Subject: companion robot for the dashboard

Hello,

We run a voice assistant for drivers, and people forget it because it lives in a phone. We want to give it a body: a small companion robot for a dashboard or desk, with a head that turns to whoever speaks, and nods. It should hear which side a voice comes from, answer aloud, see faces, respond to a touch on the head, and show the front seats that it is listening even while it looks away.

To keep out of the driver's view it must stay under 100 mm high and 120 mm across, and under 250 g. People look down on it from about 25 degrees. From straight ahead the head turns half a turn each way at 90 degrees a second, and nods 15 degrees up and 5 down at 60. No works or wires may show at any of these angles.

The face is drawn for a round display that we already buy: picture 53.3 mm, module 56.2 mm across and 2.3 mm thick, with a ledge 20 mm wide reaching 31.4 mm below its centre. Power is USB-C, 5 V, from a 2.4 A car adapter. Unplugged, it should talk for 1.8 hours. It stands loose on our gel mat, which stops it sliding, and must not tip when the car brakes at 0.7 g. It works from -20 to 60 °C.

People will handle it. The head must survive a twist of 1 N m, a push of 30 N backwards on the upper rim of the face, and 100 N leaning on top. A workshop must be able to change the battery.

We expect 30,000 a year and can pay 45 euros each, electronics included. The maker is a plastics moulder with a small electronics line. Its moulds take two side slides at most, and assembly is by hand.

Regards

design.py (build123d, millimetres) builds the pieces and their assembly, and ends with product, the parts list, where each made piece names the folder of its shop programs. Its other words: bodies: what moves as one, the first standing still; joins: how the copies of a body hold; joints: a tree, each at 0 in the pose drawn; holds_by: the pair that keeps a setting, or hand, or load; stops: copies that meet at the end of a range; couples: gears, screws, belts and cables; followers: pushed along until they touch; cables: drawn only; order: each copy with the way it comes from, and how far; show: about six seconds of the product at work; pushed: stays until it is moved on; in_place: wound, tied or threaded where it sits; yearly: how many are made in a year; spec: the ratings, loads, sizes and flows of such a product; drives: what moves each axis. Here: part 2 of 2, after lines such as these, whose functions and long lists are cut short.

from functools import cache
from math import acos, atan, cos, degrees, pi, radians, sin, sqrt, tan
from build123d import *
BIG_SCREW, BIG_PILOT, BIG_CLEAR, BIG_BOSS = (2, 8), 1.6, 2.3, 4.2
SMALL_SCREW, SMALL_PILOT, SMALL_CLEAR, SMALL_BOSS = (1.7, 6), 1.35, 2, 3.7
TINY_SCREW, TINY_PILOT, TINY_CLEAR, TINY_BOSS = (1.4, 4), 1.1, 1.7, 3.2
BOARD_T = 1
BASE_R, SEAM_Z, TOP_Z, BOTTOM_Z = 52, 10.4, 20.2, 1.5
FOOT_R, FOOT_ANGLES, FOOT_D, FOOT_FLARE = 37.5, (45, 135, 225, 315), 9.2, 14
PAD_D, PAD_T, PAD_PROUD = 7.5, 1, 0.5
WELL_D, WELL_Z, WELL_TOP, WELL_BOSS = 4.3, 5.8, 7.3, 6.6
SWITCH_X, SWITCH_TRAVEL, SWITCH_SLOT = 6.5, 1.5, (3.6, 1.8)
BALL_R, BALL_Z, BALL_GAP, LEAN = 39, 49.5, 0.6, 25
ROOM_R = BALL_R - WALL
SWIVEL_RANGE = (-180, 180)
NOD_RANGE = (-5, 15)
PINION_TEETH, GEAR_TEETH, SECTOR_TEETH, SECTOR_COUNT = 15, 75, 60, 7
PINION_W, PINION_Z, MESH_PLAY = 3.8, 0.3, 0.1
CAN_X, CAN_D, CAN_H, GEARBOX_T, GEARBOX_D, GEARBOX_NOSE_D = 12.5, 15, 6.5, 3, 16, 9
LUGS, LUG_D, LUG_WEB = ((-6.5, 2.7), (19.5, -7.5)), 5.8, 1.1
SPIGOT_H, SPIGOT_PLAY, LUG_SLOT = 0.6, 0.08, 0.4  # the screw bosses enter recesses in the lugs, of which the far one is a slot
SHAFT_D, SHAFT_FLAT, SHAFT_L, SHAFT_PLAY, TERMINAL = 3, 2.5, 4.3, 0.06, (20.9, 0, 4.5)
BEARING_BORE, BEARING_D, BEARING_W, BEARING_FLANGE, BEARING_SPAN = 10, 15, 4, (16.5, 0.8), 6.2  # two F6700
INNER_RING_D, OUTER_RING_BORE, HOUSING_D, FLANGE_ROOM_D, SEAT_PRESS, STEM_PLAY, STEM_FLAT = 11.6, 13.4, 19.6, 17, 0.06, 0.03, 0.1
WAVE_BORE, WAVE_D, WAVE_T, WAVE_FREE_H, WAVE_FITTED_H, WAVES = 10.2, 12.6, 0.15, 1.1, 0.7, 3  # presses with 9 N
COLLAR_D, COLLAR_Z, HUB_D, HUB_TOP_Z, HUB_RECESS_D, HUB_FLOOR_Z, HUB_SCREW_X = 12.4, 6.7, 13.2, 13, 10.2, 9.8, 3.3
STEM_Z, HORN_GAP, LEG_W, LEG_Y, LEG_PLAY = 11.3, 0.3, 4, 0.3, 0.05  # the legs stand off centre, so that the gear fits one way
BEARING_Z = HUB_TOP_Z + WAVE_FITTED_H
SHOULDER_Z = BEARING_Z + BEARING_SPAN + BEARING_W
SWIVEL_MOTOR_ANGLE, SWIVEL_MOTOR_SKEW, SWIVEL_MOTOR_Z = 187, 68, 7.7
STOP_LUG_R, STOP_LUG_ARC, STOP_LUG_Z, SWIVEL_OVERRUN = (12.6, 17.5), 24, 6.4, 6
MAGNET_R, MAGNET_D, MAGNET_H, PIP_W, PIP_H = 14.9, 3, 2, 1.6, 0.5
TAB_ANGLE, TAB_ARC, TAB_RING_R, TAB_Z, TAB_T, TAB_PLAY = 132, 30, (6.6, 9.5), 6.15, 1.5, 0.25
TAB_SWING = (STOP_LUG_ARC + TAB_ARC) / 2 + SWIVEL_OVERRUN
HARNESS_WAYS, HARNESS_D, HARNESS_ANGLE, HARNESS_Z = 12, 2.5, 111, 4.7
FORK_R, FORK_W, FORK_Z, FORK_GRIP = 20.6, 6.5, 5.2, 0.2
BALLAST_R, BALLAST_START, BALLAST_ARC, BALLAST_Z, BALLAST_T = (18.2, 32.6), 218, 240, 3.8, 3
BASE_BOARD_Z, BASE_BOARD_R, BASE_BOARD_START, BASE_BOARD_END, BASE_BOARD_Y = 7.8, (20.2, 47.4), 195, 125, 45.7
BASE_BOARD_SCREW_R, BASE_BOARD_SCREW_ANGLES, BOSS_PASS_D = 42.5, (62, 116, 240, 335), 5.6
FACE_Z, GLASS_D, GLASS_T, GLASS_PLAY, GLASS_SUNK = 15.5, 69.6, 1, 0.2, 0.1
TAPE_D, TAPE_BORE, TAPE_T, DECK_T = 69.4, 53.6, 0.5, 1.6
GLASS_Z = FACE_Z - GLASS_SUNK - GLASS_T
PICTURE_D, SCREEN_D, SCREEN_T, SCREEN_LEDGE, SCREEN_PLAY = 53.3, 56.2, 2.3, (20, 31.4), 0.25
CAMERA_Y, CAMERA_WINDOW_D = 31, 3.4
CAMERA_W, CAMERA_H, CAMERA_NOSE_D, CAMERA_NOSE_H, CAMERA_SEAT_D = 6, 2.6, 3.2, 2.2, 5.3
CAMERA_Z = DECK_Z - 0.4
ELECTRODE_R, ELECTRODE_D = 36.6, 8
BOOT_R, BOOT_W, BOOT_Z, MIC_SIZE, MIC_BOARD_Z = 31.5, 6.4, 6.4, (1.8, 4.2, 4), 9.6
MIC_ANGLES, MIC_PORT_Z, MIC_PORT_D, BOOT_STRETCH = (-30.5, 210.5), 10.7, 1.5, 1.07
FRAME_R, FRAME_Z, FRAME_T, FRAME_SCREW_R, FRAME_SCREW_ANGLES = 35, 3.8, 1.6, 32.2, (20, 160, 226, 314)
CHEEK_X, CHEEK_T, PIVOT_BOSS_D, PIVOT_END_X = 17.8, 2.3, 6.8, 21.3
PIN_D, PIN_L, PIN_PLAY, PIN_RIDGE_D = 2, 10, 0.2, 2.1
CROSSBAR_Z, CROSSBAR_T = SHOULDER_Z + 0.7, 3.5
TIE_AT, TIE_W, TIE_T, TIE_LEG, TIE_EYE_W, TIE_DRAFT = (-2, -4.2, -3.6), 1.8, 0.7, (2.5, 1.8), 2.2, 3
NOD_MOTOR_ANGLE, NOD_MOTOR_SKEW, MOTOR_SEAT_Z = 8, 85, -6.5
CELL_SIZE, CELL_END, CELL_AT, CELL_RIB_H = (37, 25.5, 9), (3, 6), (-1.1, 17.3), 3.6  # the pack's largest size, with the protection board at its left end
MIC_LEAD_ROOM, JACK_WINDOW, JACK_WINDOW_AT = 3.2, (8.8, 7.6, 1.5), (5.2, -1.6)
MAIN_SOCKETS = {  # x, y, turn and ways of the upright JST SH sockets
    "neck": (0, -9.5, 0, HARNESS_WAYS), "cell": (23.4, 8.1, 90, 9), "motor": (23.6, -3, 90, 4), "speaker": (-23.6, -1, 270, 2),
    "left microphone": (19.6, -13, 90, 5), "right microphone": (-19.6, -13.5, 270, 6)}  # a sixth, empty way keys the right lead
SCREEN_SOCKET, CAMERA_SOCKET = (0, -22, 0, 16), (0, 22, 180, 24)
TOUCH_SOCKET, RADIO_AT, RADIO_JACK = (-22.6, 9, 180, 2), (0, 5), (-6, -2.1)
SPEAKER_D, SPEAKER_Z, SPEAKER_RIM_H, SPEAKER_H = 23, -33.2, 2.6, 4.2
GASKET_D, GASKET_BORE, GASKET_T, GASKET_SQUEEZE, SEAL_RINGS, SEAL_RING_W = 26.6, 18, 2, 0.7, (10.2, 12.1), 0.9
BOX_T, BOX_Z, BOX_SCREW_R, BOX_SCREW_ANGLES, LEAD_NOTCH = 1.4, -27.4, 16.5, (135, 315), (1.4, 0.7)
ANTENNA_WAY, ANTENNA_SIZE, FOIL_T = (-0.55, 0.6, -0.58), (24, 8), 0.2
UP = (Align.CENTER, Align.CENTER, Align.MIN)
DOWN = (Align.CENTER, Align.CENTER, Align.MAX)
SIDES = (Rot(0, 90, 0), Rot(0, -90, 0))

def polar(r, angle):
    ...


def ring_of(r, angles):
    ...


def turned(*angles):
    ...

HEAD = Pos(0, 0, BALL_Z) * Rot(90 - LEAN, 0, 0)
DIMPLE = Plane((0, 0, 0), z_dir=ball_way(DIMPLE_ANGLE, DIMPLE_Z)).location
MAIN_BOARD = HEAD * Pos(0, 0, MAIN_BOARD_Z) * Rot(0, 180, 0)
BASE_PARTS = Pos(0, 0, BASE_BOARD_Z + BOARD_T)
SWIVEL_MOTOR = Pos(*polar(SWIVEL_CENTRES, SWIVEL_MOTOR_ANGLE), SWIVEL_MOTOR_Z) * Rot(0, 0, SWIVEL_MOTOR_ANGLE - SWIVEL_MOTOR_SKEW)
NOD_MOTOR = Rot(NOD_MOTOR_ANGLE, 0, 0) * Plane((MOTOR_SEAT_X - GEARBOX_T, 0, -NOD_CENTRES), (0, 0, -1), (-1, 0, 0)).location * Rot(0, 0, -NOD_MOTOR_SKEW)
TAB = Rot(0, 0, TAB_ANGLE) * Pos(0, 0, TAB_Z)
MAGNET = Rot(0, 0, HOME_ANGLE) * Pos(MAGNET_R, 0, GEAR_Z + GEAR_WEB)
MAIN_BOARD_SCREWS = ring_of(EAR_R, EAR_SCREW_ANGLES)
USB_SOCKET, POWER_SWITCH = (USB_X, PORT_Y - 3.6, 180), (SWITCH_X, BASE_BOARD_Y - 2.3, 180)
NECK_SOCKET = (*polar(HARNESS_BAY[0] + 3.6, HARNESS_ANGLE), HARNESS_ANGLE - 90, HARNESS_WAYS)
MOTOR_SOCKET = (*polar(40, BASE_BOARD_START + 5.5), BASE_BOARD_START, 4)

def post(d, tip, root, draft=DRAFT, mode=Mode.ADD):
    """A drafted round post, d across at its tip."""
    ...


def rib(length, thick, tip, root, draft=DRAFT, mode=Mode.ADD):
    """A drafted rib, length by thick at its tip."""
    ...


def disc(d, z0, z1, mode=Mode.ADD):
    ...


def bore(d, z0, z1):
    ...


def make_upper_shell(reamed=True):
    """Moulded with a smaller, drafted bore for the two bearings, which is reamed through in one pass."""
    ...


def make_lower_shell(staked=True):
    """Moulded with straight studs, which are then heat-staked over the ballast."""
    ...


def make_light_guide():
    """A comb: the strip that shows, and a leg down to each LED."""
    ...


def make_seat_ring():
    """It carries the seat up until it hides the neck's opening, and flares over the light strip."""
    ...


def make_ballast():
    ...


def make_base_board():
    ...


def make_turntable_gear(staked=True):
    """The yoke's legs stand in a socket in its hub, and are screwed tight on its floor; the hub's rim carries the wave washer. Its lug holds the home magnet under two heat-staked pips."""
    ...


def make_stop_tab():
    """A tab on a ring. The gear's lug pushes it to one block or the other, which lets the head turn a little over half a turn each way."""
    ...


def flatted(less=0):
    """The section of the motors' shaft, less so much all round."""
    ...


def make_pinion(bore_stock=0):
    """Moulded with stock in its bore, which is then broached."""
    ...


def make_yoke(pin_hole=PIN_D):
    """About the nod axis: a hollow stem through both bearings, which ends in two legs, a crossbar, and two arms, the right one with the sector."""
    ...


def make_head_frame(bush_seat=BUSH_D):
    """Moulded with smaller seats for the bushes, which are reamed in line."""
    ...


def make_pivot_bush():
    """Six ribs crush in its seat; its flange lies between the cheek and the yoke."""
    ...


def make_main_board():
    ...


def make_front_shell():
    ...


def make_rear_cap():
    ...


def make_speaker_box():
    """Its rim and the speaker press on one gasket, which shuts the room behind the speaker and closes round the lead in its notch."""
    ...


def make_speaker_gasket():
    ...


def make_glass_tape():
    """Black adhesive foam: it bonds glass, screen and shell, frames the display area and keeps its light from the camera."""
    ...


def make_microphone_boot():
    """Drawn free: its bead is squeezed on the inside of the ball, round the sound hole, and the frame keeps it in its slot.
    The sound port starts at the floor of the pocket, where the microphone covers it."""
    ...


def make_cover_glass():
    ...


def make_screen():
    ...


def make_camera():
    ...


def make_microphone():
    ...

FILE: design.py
@cache
def make_touch_electrode():
    with BuildPart() as electrode:
        disc(ELECTRODE_D, 0, FOIL_T)
    return electrode.part


@cache
def make_antenna():
    """As it lies on the inside of the ball."""
    with BuildPart() as antenna:
        with BuildSketch():
            RectangleRounded(*ANTENNA_SIZE, 1)
        extrude(amount=BALL_R)
        Sphere(ROOM_R, rotation=(90, 0, -90), mode=Mode.INTERSECT)
        Sphere(ROOM_R - FOIL_T, rotation=(90, 0, -90), mode=Mode.SUBTRACT)
    return antenna.part


@cache
def make_speaker():
    with BuildPart() as speaker:
        disc(SPEAKER_D, 0, SPEAKER_RIM_H)
        disc(12, 0, SPEAKER_H)
        post(8, 1.2, 0, 76, Mode.SUBTRACT)
    return speaker.part


@cache
def make_cell():
    with BuildPart() as cell:
        Box(*CELL_SIZE, align=DOWN)
        with Locations((-CELL_SIZE[0] / 2, 0, -CELL_END[1])):
            Box(2 * CELL_END[0], CELL_SIZE[1], CELL_SIZE[2], align=DOWN, mode=Mode.SUBTRACT)
        fillet(cell.edges().filter_by(Axis.X), 2)
    return cell.part


@cache
def make_gear_motor():
    with BuildPart() as motor:
        with BuildSketch():
            spread = degrees(acos((GEARBOX_NOSE_D - GEARBOX_D) / 2 / CAN_X))
            nose, tail = polar(GEARBOX_NOSE_D / 2, spread), polar(GEARBOX_D / 2, spread)
            Polygon((nose[0], -nose[1]), (CAN_X + tail[0], -tail[1]), (CAN_X + tail[0], tail[1]), nose, align=None)
            Circle(GEARBOX_NOSE_D / 2)
            with Locations((CAN_X, 0)):
                Circle(GEARBOX_D / 2)
            for lug, root in zip(LUGS, ((0, 0), (CAN_X, 0))):
                SlotCenterPoint(tuple((a + b) / 2 for a, b in zip(lug, root)), lug, LUG_D)
        extrude(amount=-GEARBOX_T)
        with Locations((CAN_X, 0)):
            disc(CAN_D, 0, CAN_H)
        chamfer(motor.edges().sort_by(Axis.Z)[-1], 0.5)
        with Locations(TERMINAL):
            Box(2.6, 5, 3.5, align=DOWN)
        with Locations(*LUGS):
            bore(BIG_CLEAR + 0.1, -GEARBOX_T, 0)
        for face_z, depth in ((0, -SPIGOT_H), (-GEARBOX_T, GEARBOX_T - SPIGOT_H - LUG_WEB)):
            with BuildSketch(Plane.XY.offset(face_z)):
                with Locations(LUGS[0]):
                    Circle((BIG_BOSS + SPIGOT_PLAY) / 2)
                with Locations(LUGS[1]):
                    SlotCenterToCenter(LUG_SLOT, BIG_BOSS + SPIGOT_PLAY, degrees(atan((LUGS[1][1] - LUGS[0][1]) / (LUGS[1][0] - LUGS[0][0]))))
            extrude(amount=depth, mode=Mode.SUBTRACT)
        bore(SHAFT_D + 0.06, -GEARBOX_T + 0.6, 0)
    return motor.part


@cache
def make_motor_shaft():
    with BuildPart() as shaft:
        disc(SHAFT_D, -GEARBOX_T + 0.65, PINION_Z)
        extrude(flatted(), SHAFT_L)
    return shaft.part


@cache
def make_bearing_inner_ring():
    with BuildPart() as ring:
        disc(INNER_RING_D, 0, BEARING_W)
        bore(BEARING_BORE, 0, BEARING_W)
    return ring.part


@cache
def make_bearing_outer_ring():
    with BuildPart() as ring:
        disc(BEARING_D, 0, BEARING_W)
        chamfer(ring.edges().sort_by(Axis.Z)[0], 0.15)
        disc(BEARING_FLANGE[0], BEARING_W - BEARING_FLANGE[1], BEARING_W)
        bore(OUTER_RING_BORE, 0, 0.3)
        bore(OUTER_RING_BORE, BEARING_W - 0.3, BEARING_W)
        bore(INNER_RING_D + 0.1, 0, BEARING_W)
    return ring.part


@cache
def make_wave_washer():
    """Drawn as fitted, pressed from its free height between the lower bearing's inner ring and the gear's hub."""
    swing = (WAVE_FITTED_H - WAVE_T) / 2
    rims = [Edge.make_spline([(*polar(d / 2, a), swing * (cos(radians(WAVES * a)) - 1)) for a in range(0, 360, 10)], periodic=True) for d in (WAVE_BORE, WAVE_D)]
    with BuildPart() as washer:
        add(Solid.extrude(Face.make_surface_from_curves(*rims), (0, 0, -WAVE_T)))
    return washer.part


def rounded_pin(d, length):
    with BuildPart() as pin:
        disc(d, 0, length)
        chamfer(pin.edges().filter_by(GeomType.CIRCLE), 0.2 if length > d else 0.15)
    return pin.part


@cache
def make_pivot_pin():
    with BuildPart() as pin:
        add(rounded_pin(PIN_D, PIN_L))
        with PolarLocations(PIN_RIDGE_D / 2 - 0.25, 3, 60):
            disc(0.5, 1, PIN_L / 2)
    return pin.part


@cache
def make_cable_tie():
    """Drawn tight round the leg of the eye and the harness."""
    leg_t = TIE_LEG[1] + 2 * (TIE_W + FRAME_T) * tan(radians(TIE_DRAFT))
    wide, long = TIE_LEG[0] + 0.4, leg_t + HARNESS_D
    with BuildPart() as tie:
        with BuildSketch():
            with Locations((0, -HARNESS_D / 2)):
                RectangleRounded(wide + 2 * TIE_T, long + 2 * TIE_T, TIE_T + 0.1)
                with Locations((wide / 2 + 1.3, -1)):
                    RectangleRounded(2.4, 3, 0.4)
                RectangleRounded(wide, long, 0.1, mode=Mode.SUBTRACT)
        extrude(amount=TIE_W / 2, both=True)
    return tie.part


@cache
def make_home_magnet():
    return rounded_pin(MAGNET_D, MAGNET_H)


@cache
def make_foot_pad():
    with BuildPart() as pad:
        post(PAD_D - 1.2, -PAD_T, 0, 31)
    return pad.part


@cache
def make_screw(d, length):
    """A pan-head thread-forming screw with a cross recess."""
    with BuildPart() as screw:
        with BuildSketch(Plane.XZ):
            Polygon((0, -length), (0.1 * d, -length), (d / 2, 0.8 * d - length), (d / 2, 0), (0.95 * d, 0), (0.95 * d, 0.48 * d), (0.65 * d, 0.83 * d), (0, 0.83 * d), align=None)
        revolve(axis=Axis.Z)
        with turned(0, 90):
            rib(0.4 * d, 0.2 * d, 0.3 * d, 0.83 * d, 5, Mode.SUBTRACT)
            with Locations((0, 0, 0.83 * d)):
                Box(d, 0.2 * d, 0.3 * d, align=DOWN, mode=Mode.SUBTRACT)
    return screw.part


@cache
def make_upright_socket(ways):
    """A JST SH top-entry socket with its plug in."""
    with BuildPart() as socket:
        with Locations((0, 0.45)):
            Box(ways + 2, 2.9, 4.25, align=UP)
            Box(ways + 1, 2.4, 6.3, align=UP)
    return socket.part


@cache
def make_side_socket(ways):
    """A JST SH side-entry socket with its plug in."""
    with BuildPart() as socket:
        with Locations((0, -0.45)):
            Box(ways + 2, 4.25, 2.9, align=UP)
        with Locations((0, -3.2, 0.3)):
            Box(ways + 1, 3, 2.4, align=UP)
    return socket.part


@cache
def make_flat_socket(ways):
    """A Hirose FH12 socket for a flat cable at 0.5 pitch."""
    with BuildPart() as socket:
        with Locations((0, -1.6)):
            Box(ways / 2 + 4.1, 5.6, 2, align=UP)
        with Locations((0, -4.4, 0.8)):
            Box(ways / 2 + 0.6, 3, 0.4, align=UP, mode=Mode.SUBTRACT)
    return socket.part


@cache
def make_usb_socket():
    """USB Type-C receptacle: shell 8.94 x 3.26, mouth 8.34 x 2.56."""
    with BuildPart() as socket:
        with BuildSketch(Plane((0, 0, 1.63), (1, 0, 0), (0, -1, 0))):
            RectangleRounded(8.94, 3.26, 1.4)
        extrude(amount=3.4, both=True)
        with BuildSketch(Plane((0, -3.4, 1.63), (1, 0, 0), (0, -1, 0))):
            SlotOverall(8.34, 2.56)
            Rectangle(6.7, 0.7, mode=Mode.SUBTRACT)
        extrude(amount=-6.2, mode=Mode.SUBTRACT)
    return socket.part


@cache
def make_power_switch():
    with BuildPart() as switch:
        with Locations((0, -0.3)):
            Box(6.7, 2.6, 1.5, align=UP)
        with Locations((0, -0.3, 0.25)):
            Box(3 + SWITCH_TRAVEL, 1.5, 1.1, align=UP, mode=Mode.SUBTRACT)
        with Locations((0, -1.3, 0.25)):
            Box(1.6 + SWITCH_TRAVEL, 1, 1.1, align=UP, mode=Mode.SUBTRACT)
    return switch.part


@cache
def make_switch_lever():
    with BuildPart() as lever:
        with Locations((0, -0.3, 0.3)):
            Box(3, 1.4, 1, align=UP)
        with Locations((0, -2.7, 0.3)):
            Box(1.4, 4, 1, align=UP)
    return lever.part


def seated(x, y, turn, *_):
    return Pos(x, y) * Rot(0, 0, turn)


MAIN_PARTS = MAIN_BOARD * Pos(0, 0, BOARD_T)
FLIP = Rot(180, 0, 0)
BEARINGS = (Pos(0, 0, SHOULDER_Z - BEARING_W), Pos(0, 0, BEARING_Z + BEARING_W) * FLIP)
SWIVEL_SHAFT = SWIVEL_MOTOR * Rot(0, 0, SWIVEL_MOTOR_SKEW)
NOD_SHAFT = HEAD * NOD_MOTOR * Rot(0, 0, NOD_MOTOR_SKEW)
ELECTRODE = HEAD * DIMPLE * Pos(0, 0, ELECTRODE_R - FOIL_T)
ANTENNA = HEAD * Plane((0, 0, 0), (ANTENNA_WAY[1], -ANTENNA_WAY[0], 0), ANTENNA_WAY).location
SOCKET_AT = {name: MAIN_PARTS * seated(*socket) for name, socket in MAIN_SOCKETS.items()}

if __name__ == "__main__":
    big_screw, small_screw, tiny_screw = make_screw(*BIG_SCREW), make_screw(*SMALL_SCREW), make_screw(*TINY_SCREW)
    assembly = Compound(children=[
        Pos() * make_upper_shell(),  # Upper shell-1
        Pos() * make_lower_shell(),  # Lower shell-1
        Pos() * make_light_guide(),  # Light guide-1
        Pos() * make_seat_ring(),  # Seat ring-1
        *[Pos(*at, PAD_T) * make_foot_pad() for at in ring_of(FOOT_R, FOOT_ANGLES)],  # Foot pad
        *[Pos(*at, WELL_Z) * FLIP * big_screw for at in ring_of(FOOT_R, FOOT_ANGLES)],  # Case screw
        Pos(0, 0, BALLAST_Z) * make_ballast(),  # Ballast-1

        Pos(0, 0, BASE_BOARD_Z) * make_base_board(),  # Base board-1
        *[Pos(*at, BASE_BOARD_Z) * FLIP * small_screw for at in ring_of(BASE_BOARD_SCREW_R, BASE_BOARD_SCREW_ANGLES)],  # Board screw
        BASE_PARTS * seated(*USB_SOCKET) * make_usb_socket(),  # USB-C socket-1
        BASE_PARTS * seated(*POWER_SWITCH) * make_power_switch(),  # Power switch-1
        BASE_PARTS * seated(*POWER_SWITCH) * Pos(-SWITCH_TRAVEL / 2, 0) * make_switch_lever(),  # Switch lever-1
        BASE_PARTS * seated(*NECK_SOCKET) * make_side_socket(NECK_SOCKET[3]),  # Base harness socket-1
        BASE_PARTS * seated(*MOTOR_SOCKET) * make_side_socket(MOTOR_SOCKET[3]),  # Swivel lead socket-1
        SWIVEL_MOTOR * make_gear_motor(),  # Gear motor-1
        SWIVEL_SHAFT * make_motor_shaft(),  # Motor shaft-1
        SWIVEL_SHAFT * Pos(0, 0, PINION_Z) * make_pinion(),  # Pinion-1
        *[SWIVEL_MOTOR * Pos(*lug, -SPIGOT_H - LUG_WEB) * FLIP * big_screw for lug in LUGS],  # Motor screw
        *[place * make_bearing_outer_ring() for place in BEARINGS],  # Bearing outer ring
        *[place * make_bearing_inner_ring() for place in BEARINGS],  # Bearing inner ring
        Pos(0, 0, BEARING_Z) * make_wave_washer(),  # Wave washer-1
        Pos() * make_turntable_gear(),  # Turntable gear-1
        MAGNET * Pos(0, 0, -MAGNET_H) * make_home_magnet(),  # Home magnet-1
        TAB * make_stop_tab(),  # Stop tab-1
        *[Pos(x, 0, HUB_FLOOR_Z) * FLIP * small_screw for x in (HUB_SCREW_X, -HUB_SCREW_X)],  # Hub screw
        Pos(0, 0, BALL_Z) * make_yoke(),  # Yoke-1
        *[HEAD * side * Pos(0, 0, PIVOT_END_X - PIN_L) * make_pivot_pin() for side in SIDES],  # Pivot pin
        HEAD * make_head_frame(),  # Head frame-1
        *[HEAD * side * Pos(0, 0, CHEEK_X) * make_pivot_bush() for side in SIDES],  # Pivot bush
        HEAD * NOD_MOTOR * make_gear_motor(),  # Gear motor-2
        NOD_SHAFT * make_motor_shaft(),  # Motor shaft-2
        NOD_SHAFT * Pos(0, 0, PINION_Z) * make_pinion(),  # Pinion-2
        *[HEAD * NOD_MOTOR * Pos(*lug, -SPIGOT_H) * big_screw for lug in LUGS],  # Motor screw
        MAIN_BOARD * make_main_board(),  # Main board-1
        *[MAIN_PARTS * Pos(*at) * tiny_screw for at in MAIN_BOARD_SCREWS],  # Main board screw
        SOCKET_AT["neck"] * make_upright_socket(HARNESS_WAYS),  # Head harness socket-1
        SOCKET_AT["cell"] * make_upright_socket(9),  # Cell lead socket-1
        SOCKET_AT["motor"] * make_upright_socket(4),  # Nod lead socket-1
        SOCKET_AT["speaker"] * make_upright_socket(2),  # Speaker lead socket-1
        SOCKET_AT["left microphone"] * make_upright_socket(MAIN_SOCKETS["left microphone"][3]),  # Microphone lead socket-1
        SOCKET_AT["right microphone"] * make_upright_socket(MAIN_SOCKETS["right microphone"][3]),  # Right microphone lead socket-1
        MAIN_PARTS * seated(*TOUCH_SOCKET) * make_side_socket(TOUCH_SOCKET[3]),  # Touch lead socket-1
        MAIN_PARTS * seated(*SCREEN_SOCKET) * make_flat_socket(SCREEN_SOCKET[3]),  # Screen cable socket-1
        MAIN_PARTS * seated(*CAMERA_SOCKET) * make_flat_socket(CAMERA_SOCKET[3]),  # Camera cable socket-1
        HEAD * Pos(*TIE_AT) * make_cable_tie(),  # Cable tie-1
        HEAD * Pos(*CELL_AT, FRAME_Z) * make_cell(),  # Cell-1
        *[HEAD * Pos(*at, FRAME_Z) * FLIP * big_screw for at in ring_of(FRAME_SCREW_R, FRAME_SCREW_ANGLES)],  # Frame screw
        HEAD * make_front_shell(),  # Front shell-1
        HEAD * Pos(0, 0, GLASS_Z - TAPE_T) * make_glass_tape(),  # Glass tape-1
        HEAD * Pos(0, 0, GLASS_Z) * make_cover_glass(),  # Cover glass-1
        HEAD * Pos(0, 0, GLASS_Z - SCREEN_T) * make_screen(),  # Screen-1
        HEAD * Pos(0, CAMERA_Y, CAMERA_Z) * make_camera(),  # Camera-1
        *[HEAD * Rot(0, 0, a) * make_microphone_boot() for a in MIC_ANGLES],  # Microphone boot
        *[HEAD * Rot(0, 0, a) * Pos(BOOT_R, 0, MIC_BOARD_Z) * make_microphone() for a in MIC_ANGLES],  # Microphone
        ELECTRODE * make_touch_electrode(),  # Touch electrode-1
        HEAD * make_rear_cap(),  # Rear cap-1
        HEAD * Pos(0, 0, SPEAKER_Z - GASKET_T) * make_speaker_gasket(),  # Speaker gasket-1
        HEAD * Pos(0, 0, SPEAKER_Z) * make_speaker(),  # Speaker-1
        HEAD * make_speaker_box(),  # Speaker box-1
        *[HEAD * Pos(*at, BOX_Z + BOX_T) * small_screw for at in ring_of(BOX_SCREW_R, BOX_SCREW_ANGLES)],  # Speaker screw
        ANTENNA * make_antenna(),  # Antenna-1
    ])


def spot(place, x=0, y=0, z=0):
    return list((place * Pos(x, y, z)).position)


def way(place, x=0, y=0, z=0):
    return list(((place * Pos(x, y, z)).position - place.position).normalized())


def lead(d, finish, *stations):
    """A cable through (body, place, point, direction) stations."""
    return {"d": d, "finish": finish, "through": [[body, spot(place, *at), way(place, *heading)] for body, place, at, heading in stations]}


def wires(d, colours, body, *stations):
    """Wires side by side through (place, point, direction, step from wire to wire) stations."""
    rows = [k - (len(colours) - 1) / 2 for k in range(len(colours))]
    return [lead(d, colour + " rubber", *[(body, place, Vector(at) + Vector(step) * row, heading) for place, at, heading, step in stations]) for row, colour in zip(rows, colours)]


def copies(name, *numbers):
    return [f"{name}-{n}" for n in numbers or (1,)]


def put(names, come_from, travel):
    return {"put": names if isinstance(names, list) else [names], "from": list(come_from), "travel": travel}


def made(folder, material, finish, **more):
    return {"folder": folder, "material": material, "finish": finish, **more}


def bought(name, finish, material, grams, **more):
    return {"bought": name, "finish": finish, "material": material, "grams": grams, **more}


BLACK = "#1c1c1e plastic"
ABOVE, BELOW, FRONT, BEHIND = (0, 0, 1), (0, 0, -1), way(HEAD, z=1), way(HEAD, z=-1)
STEPPER = "15 mm two-phase stepper gear motor 5 V 0.17 A, 30:1 flat gearbox with slip clutch"
BEARING = "F6700ZZ flanged thin-section ball bearing 10x15x4"
SLIDE_SWITCH = "SMD slide switch SPDT 12 V 0.3 A, long lever, with detent"
BIG, SMALL, TINY = ({"bought": f"TAPPING {d:g}x{length}", "finish": "blackened steel"} for d, length in (BIG_SCREW, SMALL_SCREW, TINY_SCREW))
MAIN_SOCKET_COPIES = ["Head harness socket-1", "Cell lead socket-1", "Nod lead socket-1", "Speaker lead socket-1", "Microphone lead socket-1", "Right microphone lead socket-1",
                      "Touch lead socket-1", "Screen cable socket-1", "Camera cable socket-1"]
BASE_SOCKET_COPIES = ["USB-C socket-1", "Base harness socket-1", "Swivel lead socket-1"]
HARNESS = Rot(0, 0, HARNESS_ANGLE)
PLUG_TOP, PLUG_END, PLUG_STEP = (0, 0.45, 6.3), (0, -4.7, 1.5), (1, 0, 0)
PHASES = ("blue", "black", "red", "yellow")

product = {
    "name": "In-car desktop companion robot",
    "yearly": 30000,
    "pieces": {
        "Upper shell": made("upper_shell", "PC-ABS", BLACK),
        "Lower shell": made("lower_shell", "PC-ABS", BLACK, set=True),
        "Light guide": made("light_guide", "PC", "#8e9094 plastic"),
        "Seat ring": made("seat_ring", "PC-ABS", BLACK),
        "Ballast": made("ballast", "steel DC01", "zinc steel"),
        "Base board": made("base_board", "FR4", "green"),
        "Turntable gear": made("turntable_gear", "acetal (POM)", "white plastic", set=True),
        "Stop tab": made("stop_tab", "PA6-GF30", "grey plastic"),
        "Pinion": made("pinion", "stainless steel 420", "steel"),
        "Yoke": made("yoke", "PA6-GF30", "grey plastic"),
        "Head frame": made("head_frame", "PC-ABS", "dark grey plastic"),
        "Pivot bush": made("pivot_bush", "acetal (POM)", "white plastic"),
        "Main board": made("main_board", "FR4", "green"),
        "Front shell": made("front_shell", "PC-ABS", BLACK),
        "Rear cap": made("rear_cap", "PC-ABS", BLACK),
        "Glass tape": made("glass_tape", "foam", "#0b0b0c rubber"),
        "Microphone boot": made("microphone_boot", "silicone", "grey rubber"),
        "Speaker gasket": made("speaker_gasket", "foam", "black rubber"),
        "Speaker box": made("speaker_box", "PC-ABS", "dark grey plastic"),
        "Cover glass": bought("strengthened cover glass 69.6 x 1, dark tint", "#08080a clear", "glass", 9.5),
        "Screen": bought("2.1 inch round TFT display module, QSPI, 3.3 V 0.3 W", "#161618 plastic", "glass", 11),
        "Camera": bought("GC2145 2 MP fixed-focus camera module, DVP, 2.8 V 0.15 W", "#3a3c42 plastic", "PC", 0.3),
        "Microphone": bought("PDM MEMS microphone on a carrier, with lead, 3.3 V 1 mA", "steel", "FR4", 0.1),
        "Touch electrode": bought("self-adhesive copper foil touch electrode 8 mm, with lead and plug", "copper", "copper", 0.1),
        "Antenna": bought("self-adhesive flexible 2.4 GHz antenna, with U.FL lead of 10 cm", "#b8862b plastic", "PET", 0.3),
        "Speaker": bought("loudspeaker 23 mm, 8 ohm 1 W, with side lead of 10 cm and plug", "steel", "steel DC01", 4),
        "Cell": bought("high-temperature lithium polymer cell 902535, 3.7 V 0.8 Ah, 4 A peak, -20 to 80 C, with protection board, NTC thermistor and keyed plug", "aluminium", "aluminium 1050-H14", 16),
        "Gear motor": bought(STEPPER, "steel", "steel DC01", 8),
        "Motor shaft": bought(STEPPER, "steel", "stainless steel 303", 0.4),
        "Bearing outer ring": bought(BEARING, "steel", "bearing steel 100Cr6", 1.4),
        "Bearing inner ring": bought(BEARING, "steel", "bearing steel 100Cr6", 0.7),
        "Wave washer": bought(f"wave spring washer {WAVE_BORE} x {WAVE_D} x {WAVE_T}, free height {WAVE_FREE_H}", "steel", "stainless spring steel 301", 0.05, flexible=True),
        "Power switch": bought(SLIDE_SWITCH, "steel", "PA6", 0.1),
        "Switch lever": bought(SLIDE_SWITCH, "black plastic", "PA6", 0.02),
        "USB-C socket": bought("USB Type-C receptacle, 6 pins, 5 V 3 A", "steel", "stainless steel 304", 0.7),
        "Base harness socket": bought("JST SH 12-way side-entry connector with plug", "white plastic", "PA6", 0.4),
        "Swivel lead socket": bought("JST SH 4-way side-entry connector with plug", "white plastic", "PA6", 0.2),
        "Head harness socket": bought("JST SH 12-way top-entry connector with plug", "white plastic", "PA6", 0.4),
        "Cell lead socket": bought("JST SH 9-way top-entry connector with plug", "white plastic", "PA6", 0.3),
        "Nod lead socket": bought("JST SH 4-way top-entry connector with plug", "white plastic", "PA6", 0.2),
        "Speaker lead socket": bought("JST SH 2-way top-entry connector with plug", "white plastic", "PA6", 0.1),
        "Microphone lead socket": bought("JST SH 5-way top-entry connector with plug", "white plastic", "PA6", 0.2),
        "Right microphone lead socket": bought("JST SH 6-way top-entry connector with plug", "white plastic", "PA6", 0.2),
        "Touch lead socket": bought("JST SH 2-way side-entry connector with plug", "white plastic", "PA6", 0.1),
        "Screen cable socket": bought("Hirose FH12 16-way FPC connector", "#d8ceb0 plastic", "PA6", 0.2),
        "Camera cable socket": bought("Hirose FH12 24-way FPC connector", "#d8ceb0 plastic", "PA6", 0.3),
        "Pivot pin": bought(f"grooved pin {PIN_D}x{PIN_L}, cold-drawn, half-length grooves, to ISO 8741", "steel", "stainless steel 303", 0.25),
        "Cable tie": bought("nylon cable tie 1.8 mm", "white plastic", "PA6", 0.05),
        "Home magnet": {"bought": f"MAGNET {MAGNET_D}x{MAGNET_H}"},
        "Foot pad": {"bought": f"FOOT {PAD_D}x{PAD_T}"},
        "Case screw": BIG, "Motor screw": BIG, "Frame screw": BIG,
        "Board screw": SMALL, "Hub screw": SMALL, "Speaker screw": SMALL, "Main board screw": TINY,
    },
    "bodies": {
        "base": ["Upper shell-1"],
        "turntable": ["Yoke-1", "Turntable gear-1", "Home magnet-1", *copies("Bearing inner ring", 1, 2), "Wave washer-1", *copies("Hub screw", 1, 2), *copies("Pivot pin", 1, 2)],
        "head": ["Head frame-1", *copies("Pivot bush", 1, 2), "Gear motor-2", *copies("Motor screw", 3, 4), "Main board-1", *copies("Main board screw", 1, 2, 3, 4),
                 *MAIN_SOCKET_COPIES, "Cable tie-1", "Cell-1", *copies("Frame screw", 1, 2, 3, 4), "Front shell-1", "Glass tape-1", "Cover glass-1", "Screen-1", "Camera-1",
                 *copies("Microphone boot", 1, 2), *copies("Microphone", 1, 2), "Touch electrode-1", "Rear cap-1", "Speaker gasket-1", "Speaker-1",
                 "Speaker box-1", *copies("Speaker screw", 1, 2), "Antenna-1"],
        "swivel pinion": ["Motor shaft-1", "Pinion-1"],
        "nod pinion": ["Motor shaft-2", "Pinion-2"],
        "tab": ["Stop tab-1"],
        "lever": ["Switch lever-1"],
    },
    "joins": [
        ["Light guide-1", "Upper shell-1", "glue"],
        ["Seat ring-1", "Upper shell-1", "glue"],
        *[[ring, "Upper shell-1", "press"] for ring in copies("Bearing outer ring", 1, 2)],
        ["Lower shell-1", "Ballast-1", "stake"],
        *[[pad, "Lower shell-1", "glue"] for pad in copies("Foot pad", 1, 2, 3, 4)],
        *[[part, "Base board-1", "solder"] for part in (*BASE_SOCKET_COPIES, "Power switch-1")],
        *[[part, "Main board-1", "solder"] for part in MAIN_SOCKET_COPIES],
        ["Turntable gear-1", "Home magnet-1", "stake"],
        *[[f"Pinion-{n}", f"Motor shaft-{n}", "glue"] for n in (1, 2)],  # retaining compound; the flat carries the torque
        *[[f"Pivot pin-{n}", "Yoke-1", "press"] for n in (1, 2)],
        *[[f"Pivot bush-{n}", "Head frame-1", "press"] for n in (1, 2)],
        ["Cable tie-1", "Head frame-1", "tie"],
        ["Cell-1", "Head frame-1", "glue"],  # pull-release tape
        ["Glass tape-1", "Front shell-1", "glue"],
        ["Cover glass-1", "Glass tape-1", "glue"],
        ["Screen-1", "Cover glass-1", "glue"],
        ["Camera-1", "Front shell-1", "glue"],  # double-sided tape
        *[[f"Microphone boot-{n}", f"Microphone-{n}", "press"] for n in (1, 2)],  # the silicone is stretched over the carrier
        ["Touch electrode-1", "Front shell-1", "glue"],
        ["Antenna-1", "Rear cap-1", "glue"],
        ["Speaker gasket-1", "Speaker-1", "glue"],
        ["Rear cap-1", "Head frame-1", "snap"],
    ],
    # The ranges are the controller's. A hand meets the swivel's stop 6 degrees past each end, and the nod's at NOD_STOPS.
    "joints": [
        {"name": "swivel", "type": "hinge", "on": "base", "moves": "turntable", "at": [0, 0, (BEARING_Z + SHOULDER_Z) / 2], "axis": [0, 0, 1], "range": SWIVEL_RANGE},
        {"name": "nod", "type": "hinge", "on": "turntable", "moves": "head", "at": [0, 0, BALL_Z], "axis": [-1, 0, 0], "range": NOD_RANGE},
        {"name": "swivel motor", "type": "hinge", "on": "base", "moves": "swivel pinion", "at": spot(SWIVEL_SHAFT), "axis": [0, 0, 1]},
        {"name": "nod motor", "type": "hinge", "on": "head", "moves": "nod pinion", "at": spot(NOD_SHAFT), "axis": [-1, 0, 0]},
        {"name": "stop tab", "type": "hinge", "on": "base", "moves": "tab", "at": spot(TAB, z=TAB_T / 2), "axis": [0, 0, 1], "range": [-TAB_SWING, TAB_SWING]},
        {"name": "power", "type": "slide", "on": "base", "moves": "lever", "at": spot(BASE_PARTS * seated(*POWER_SWITCH), y=-0.3, z=0.8), "axis": [-1, 0, 0],
         "range": [0, SWITCH_TRAVEL], "holds_by": ["Power switch-1", "Switch lever-1"]},
    ],
    "stops": [
        *[{"joint": "stop tab", "at": end, "between": ["Stop tab-1", "Lower shell-1"]} for end in (-TAB_SWING, TAB_SWING)],
        *[{"joint": "power", "at": end, "between": ["Switch lever-1", "Power switch-1"]} for end in (0, SWITCH_TRAVEL)],
    ],
    "couples": [
        {"follows": "swivel motor", "drive": "swivel", "ratio": -GEAR_TEETH / PINION_TEETH, "between": ["Pinion-1", "Turntable gear-1"]},
        {"follows": "nod motor", "drive": "nod", "ratio": SECTOR_TEETH / PINION_TEETH, "between": ["Pinion-2", "Yoke-1"]},
    ],
    "followers": [{"joint": "stop tab", "between": ["Stop tab-1", "Turntable gear-1"], "pushed": True}],
    "drives": [
        {"joint": "swivel", "by": ["Gear motor-1", "Motor shaft-1"], "rated": 0.037, "peak": 0.05, "speed": 90, "brake": False},
        {"joint": "nod", "by": ["Gear motor-2", "Motor shaft-2"], "rated": 0.03, "peak": 0.04, "speed": 60, "brake": False},
    ],
    # Peak, with both motors, radio, speaker and light on: the head takes 1 A at 5 V (nod 0.33, +3V3 0.37, speaker 0.22, camera 0.05), the base 0.5 A (swivel 0.33, LEDs 0.15).
    # +5V: 1.5 A from a step-up converter with a 5 A MOSFET, good for 2 A, at 88%; two 1 A contacts of the neck harness take it to the head, and three are ground.
    # VBUS: 5 V 2.2 A, 0.3 A of it charge, from a 2.4 A car adapter: by the USB-C socket and a 3 A fuse to the charger, and through a diode to VSYS.
    # VBAT: the cell, 3.7 V, 0.45 A in steady talk and 2.9 A at the peak when nearly empty, on four 1 A contacts of each plug: by its lead, the main board and the neck harness to the charger and, unplugged, to VSYS.
    # VON: VSYS behind the power MOSFET, the converter's input. The power switch or the USB supply turns it on, and the base's controller holds it on.
    # That controller lets go when the car is parked, at 3.3 V, or with the cell over 70 C on its own power; about 0.02 mA are then drawn.
    # The cell's thermistor goes to the charger (0 to 45 C) and to that controller, plugged in or not.
    # +3V3: 0.5 A from the main board's step-down converter for radio, screen and microphones; 2.8 V and 1.8 V, 50 mA, for the camera.
    # Swivel motor: DRV8847 on the base board, by the swivel lead. It homes on that board's Hall sensor; the stop tab keeps the harness from winding up.
    # Nod motor: DRV8847 on the main board, by the nod lead. It homes against the stop ribs on the frame. Both bridges sleep unless they are driven.
    # Speaker: MAX98357A, by its lead. Microphones, touch key, antenna, screen and camera: the radio module, each by its own lead and plug.
    # The microphones share clock and data, and pin 5 of each socket sets the channel. The left lead ends in a 5-way plug and the right one in a 6-way, so they can't be crossed.
    "cables": [
        lead(HARNESS_D, "black rubber",
             ("base", BASE_PARTS * seated(*NECK_SOCKET), PLUG_END, (0, -1, 0)),
             ("base", HARNESS, (FORK_R, 0, FORK_Z - 0.1), (-1, 0, -0.33)),
             ("base", HARNESS, (STOP_LUG_R[1] - 1, 0, HARNESS_Z), (-1, 0, 0)),
             ("base", HARNESS, (7, 0, HARNESS_Z), (-1, 0, 0)),
             ("turntable", Pos(), (0, 0, STEM_Z), (0, 0, 1)),
             ("turntable", Pos(), (0, 0, CROSSBAR_Z + CROSSBAR_T), (0, 0, 1)),
             ("head", HEAD, (-3.5, -12.5, -9), (-0.2, 1, 0.1)),
             ("head", HEAD * Pos(*TIE_AT), (0, -(TIE_LEG[1] + HARNESS_D) / 2 - 0.2, 0), (0, 0, 1)),
             ("head", SOCKET_AT["neck"], PLUG_TOP, (0, 0, -1))),
        *wires(0.6, PHASES, "base",
               (SWIVEL_MOTOR, TERMINAL, (0, 0, 1), (0, 1, 0)),
               (Rot(0, 0, 164), (42, 0, 14.6), (1, 0.7, -0.7), (-0.25, 0.6, 0)),
               (Rot(0, 0, 174), (43, 0, 11), (-0.1, 1, -0.1), (-0.7, 0, 0)),
               (BASE_PARTS * seated(*MOTOR_SOCKET), PLUG_END, (0, 1, 0), (-1, 0, 0))),
        *wires(0.6, PHASES, "head",
               (HEAD * NOD_MOTOR, TERMINAL, (0, 0, 1), (0, 1, 0)),
               (HEAD, (-12, 12, -14), (-1, -0.7, 0.3), (0, -0.4, -0.55)),
               (SOCKET_AT["motor"], PLUG_TOP, (0, 0, -1), (-1, 0, 0))),
        *wires(0.6, ("red",) * 4 + ("white",) + ("black",) * 4, "head",
               (HEAD * Pos(*CELL_AT, FRAME_Z), (-CELL_SIZE[0] / 2, 3, -CELL_END[1] / 2), (-1, 0, 0), (0, 0.8, 0)),
               (HEAD, (-24, 15, -4.5), (-0.1, -1, -0.2), (0, 0.8, -0.4)),
               (SOCKET_AT["cell"], PLUG_TOP, (0, 0, -1), PLUG_STEP)),
        # the speaker's lead is long enough to be plugged with the cap held off; its slack lies outside the right cheek, away from the nod's teeth
        *wires(0.6, ("red", "black"), "head",
               (HEAD, (SPEAKER_D / 2, 0, SPEAKER_Z + LEAD_NOTCH[1] / 2), (1, 0, 0), (0, 0.7, 0)),
               (HEAD, (GASKET_D / 2, 0, SPEAKER_Z + LEAD_NOTCH[1] / 2), (1, 0, 0), (0, 0.7, 0)),
               (HEAD, (22, -5, -27.3), (1, -0.7, 1.2), (0, 0.7, 0)),
               (HEAD, (23, -20, -13), (0.3, -0.3, 1), (0.5, 0.5, 0)),
               (HEAD, (29, -14, -8), (0.1, 1, -0.5), (0.7, 0, 0)),
               (HEAD, (28, 6, -17), (0, 1, 0), (0.7, 0, 0)),
               (HEAD, (27, 13, -10), (0, 0, 1), (0.7, 0, 0)),
               (HEAD, (25, 4, -5), (-0.3, -1, 0), (0.7, 0, 0)),
               (SOCKET_AT["speaker"], PLUG_TOP, (0, 0, -1), (-1, 0, 0))),
        *[lead(0.8, "grey rubber",
               ("head", HEAD * Rot(0, 0, angle), (BOOT_R, 0, MIC_BOARD_Z - 1.2), (-1, 0, -0.3)),
               ("head", SOCKET_AT[side + " microphone"], (0, -MIC_LEAD_ROOM - 0.6, 5.2), (0, 0, 1)),
               ("head", SOCKET_AT[side + " microphone"], (0, -1.7, 8.7), (0, 1, 0)),
               ("head", SOCKET_AT[side + " microphone"], PLUG_TOP, (0, 0, -1))) for angle, side in zip(MIC_ANGLES, ("right", "left"))],
        lead(0.6, "yellow rubber",
             ("head", ELECTRODE, (0, 0, 0), (0, 0, -1)),
             ("head", HEAD, (25, 21.5, 7), (-1, 0.3, 0)),
             ("head", MAIN_PARTS * seated(*TOUCH_SOCKET), PLUG_END, (0, 1, 0))),
        # the antenna's lead is long enough to be plugged with the cap held off; its slack lies in the left half of the cap, behind the yoke
        lead(0.8, "grey rubber",
             ("head", ANTENNA, (0, 0, ROOM_R - FOIL_T), (0, 0, -1)),
             ("head", HEAD, (-26, 11, -18), (-0.6, -1, 0.2)),
             ("head", HEAD, (-28, -10, -16), (0.3, -1, -0.1)),
             ("head", HEAD, (-20, -12, -20), (0.5, 1, -0.2)),
             ("head", HEAD, (-13, 2, -19), (1, 0.8, 0.5)),
             ("head", HEAD, (-4, 4, -10), (1, -0.6, 0.8)),
             ("head", MAIN_PARTS * Pos(*RADIO_JACK), (4.3, 2.8, 5), (0, 0, -1)),
             ("head", MAIN_PARTS * Pos(*RADIO_JACK), (1.7, 1.1, 2.6), (-1, -0.65, 0))),

        # each flat cable has a loop, long enough to push its tail into the socket while the board lies open
        lead(0.2, "#b8862b plastic",
             ("head", HEAD, (0, 1 - SCREEN_LEDGE[1], GLASS_Z - SCREEN_T), (0, -1, -0.4)),
             ("head", HEAD, (0, -34.3, 9), (0, 0, -1)),
             ("head", HEAD, (0, -32, 6.4), (0, 1, 0)),
             ("head", MAIN_PARTS * seated(*SCREEN_SOCKET), (0, -4.4, 1), (0, 1, 0))),
        lead(0.2, "#b8862b plastic",
             ("head", HEAD, (0, CAMERA_Y + 2, CAMERA_Z - CAMERA_H), (0, 1, -0.4)),
             ("head", HEAD, (0, 35.2, 7.5), (0, 0, -1)),
             ("head", HEAD, (0, 33.4, 6), (0, -1, 0)),
             ("head", MAIN_PARTS * seated(*CAMERA_SOCKET), (0, -4.4, 1), (0, 1, 0))),
    ],
    "order": [
        {"group": "display", "steps": [{"put": ["Cover glass-1"]}, put("Glass tape-1", BEHIND, 5), put("Screen-1", BEHIND, 5)]},
        *[{"group": f"microphone {n}", "steps": [{"put": [f"Microphone boot-{n}"]}, put(f"Microphone-{n}", way(HEAD * Rot(0, 0, angle), x=-1), 4)]}
          for n, angle in enumerate(MIC_ANGLES, 1)],
        {"group": "main board", "steps": [{"put": ["Main board-1"]}, put(MAIN_SOCKET_COPIES, BEHIND, 5)]},
        *[{"group": f"motor {n}", "steps": [{"put": [f"Gear motor-{n}", f"Motor shaft-{n}"]}, put(f"Pinion-{n}", way(shaft, z=1), 8)]}
          for n, shaft in ((1, SWIVEL_SHAFT), (2, NOD_SHAFT))],
        {"group": "chassis", "steps": [
            {"put": ["Head frame-1"]},
            put("Pivot bush-1", (-1, 0, 0), 6), put("Pivot bush-2", (1, 0, 0), 6),
            put("Yoke-1", BEHIND, 40), put("Pivot pin-1", (1, 0, 0), 14), put("Pivot pin-2", (-1, 0, 0), 14),
            {"put": ["@motor 2"], "path": [[-SPIGOT_H - 0.1, 0, 0], [25 * v for v in way(NOD_SHAFT, x=1)]]}, put(copies("Motor screw", 3, 4), (-1, 0, 0), 10),
            {"put": ["Cell-1"], "path": [[1.5 * v for v in BEHIND], [-45, 0, 0]]}]},
        {"group": "cap", "steps": [
            {"put": ["Rear cap-1"]}, put("Antenna-1", FRONT, 40), put("Speaker gasket-1", FRONT, 45), put("Speaker-1", FRONT, 45),
            put("Speaker box-1", FRONT, 45), put(copies("Speaker screw", 1, 2), FRONT, 45)]},
        {"group": "head", "steps": [
            {"put": ["Front shell-1"]}, put("@display", FRONT, 8), put("Camera-1", BEHIND, 18), put("Touch electrode-1", BEHIND, 15),
            put("@microphone 1", BEHIND, 15), put("@microphone 2", BEHIND, 15),
            # screen, camera, microphones and touch key are plugged into the open board, before the frame covers it
            put("@main board", BEHIND, 15), put(copies("Main board screw", 1, 2, 3, 4), BEHIND, 15),
            put("@chassis", BEHIND, 18), put(copies("Frame screw", 1, 2, 3, 4), BEHIND, 40),
            # the nod motor and the harness are plugged through the frame's windows, and the cell last
            {"put": ["Cable tie-1"], "in_place": "tied"},
            put("@cap", BEHIND, 45)]},
        {"group": "gear", "steps": [{"put": ["Turntable gear-1"]}, put("Home magnet-1", ABOVE, 6)]},
        {"group": "base board", "steps": [{"put": ["Base board-1"]}, put(BASE_SOCKET_COPIES, ABOVE, 5), put(["Power switch-1", "Switch lever-1"], ABOVE, 5)]},
        {"group": "bottom", "steps": [{"put": ["Lower shell-1"]}, put("Ballast-1", ABOVE, 10)]},
        {"put": ["Upper shell-1"]},
        put(["Bearing outer ring-1", "Bearing inner ring-1"], ABOVE, 12), put(["Bearing outer ring-2", "Bearing inner ring-2"], BELOW, 12), put("Light guide-1", ABOVE, 12), put("Seat ring-1", ABOVE, 12),
        put("@head", ABOVE, 20), put("Wave washer-1", BELOW, 10), put("@gear", BELOW, 12), put(copies("Hub screw", 1, 2), BELOW, 14), put("Stop tab-1", BELOW, 6),
        put("@base board", BELOW, 12), put(copies("Board screw", 1, 2, 3, 4), BELOW, 10),
        put("@motor 1", BELOW, 12), put(copies("Motor screw", 1, 2), BELOW, 12),
        put("@bottom", BELOW, 12), put(copies("Case screw", 1, 2, 3, 4), BELOW, 16), put(copies("Foot pad", 1, 2, 3, 4), BELOW, 4),
    ],
    "show": [
        {"light": True, "seconds": 0.3},
        {"move": {"swivel": 45, "nod": 15}, "seconds": 0.7},
        {"move": {"nod": -5}, "seconds": 0.5},
        {"move": {"nod": 10}, "seconds": 0.4},
        {"move": {"swivel": -150, "nod": 0}, "seconds": 2.3},
        {"move": {"swivel": 0, "nod": 15}, "seconds": 1.8},
        {"move": {"nod": 0}, "seconds": 0.4},
    ],
    # Watts and hours are for steady talk with the screen lit. In a car it stands on a gel mat, which is left out
    "spec": {"size": [2 * BASE_R, None, BALL_Z + BALL_R], "grams": 210, "volts": 5, "watts": 1.4, "run_hours": 1.8, "use": "vehicle", "celsius": [-20, 60],
             # a hand that twists or tips the head against its stops, or leans on it
             "loads": [{"joint": "swivel", "newton_metres": 1}, {"on": "Front shell-1", "newtons": 30, "way": BEHIND, "at": spot(HEAD, y=GLASS_D / 2 + 0.6, z=FACE_Z)},
                       {"on": "Front shell-1", "newtons": 100, "way": [0, 0, -1], "at": [0, 2, BALL_Z + BALL_R]}]},
}
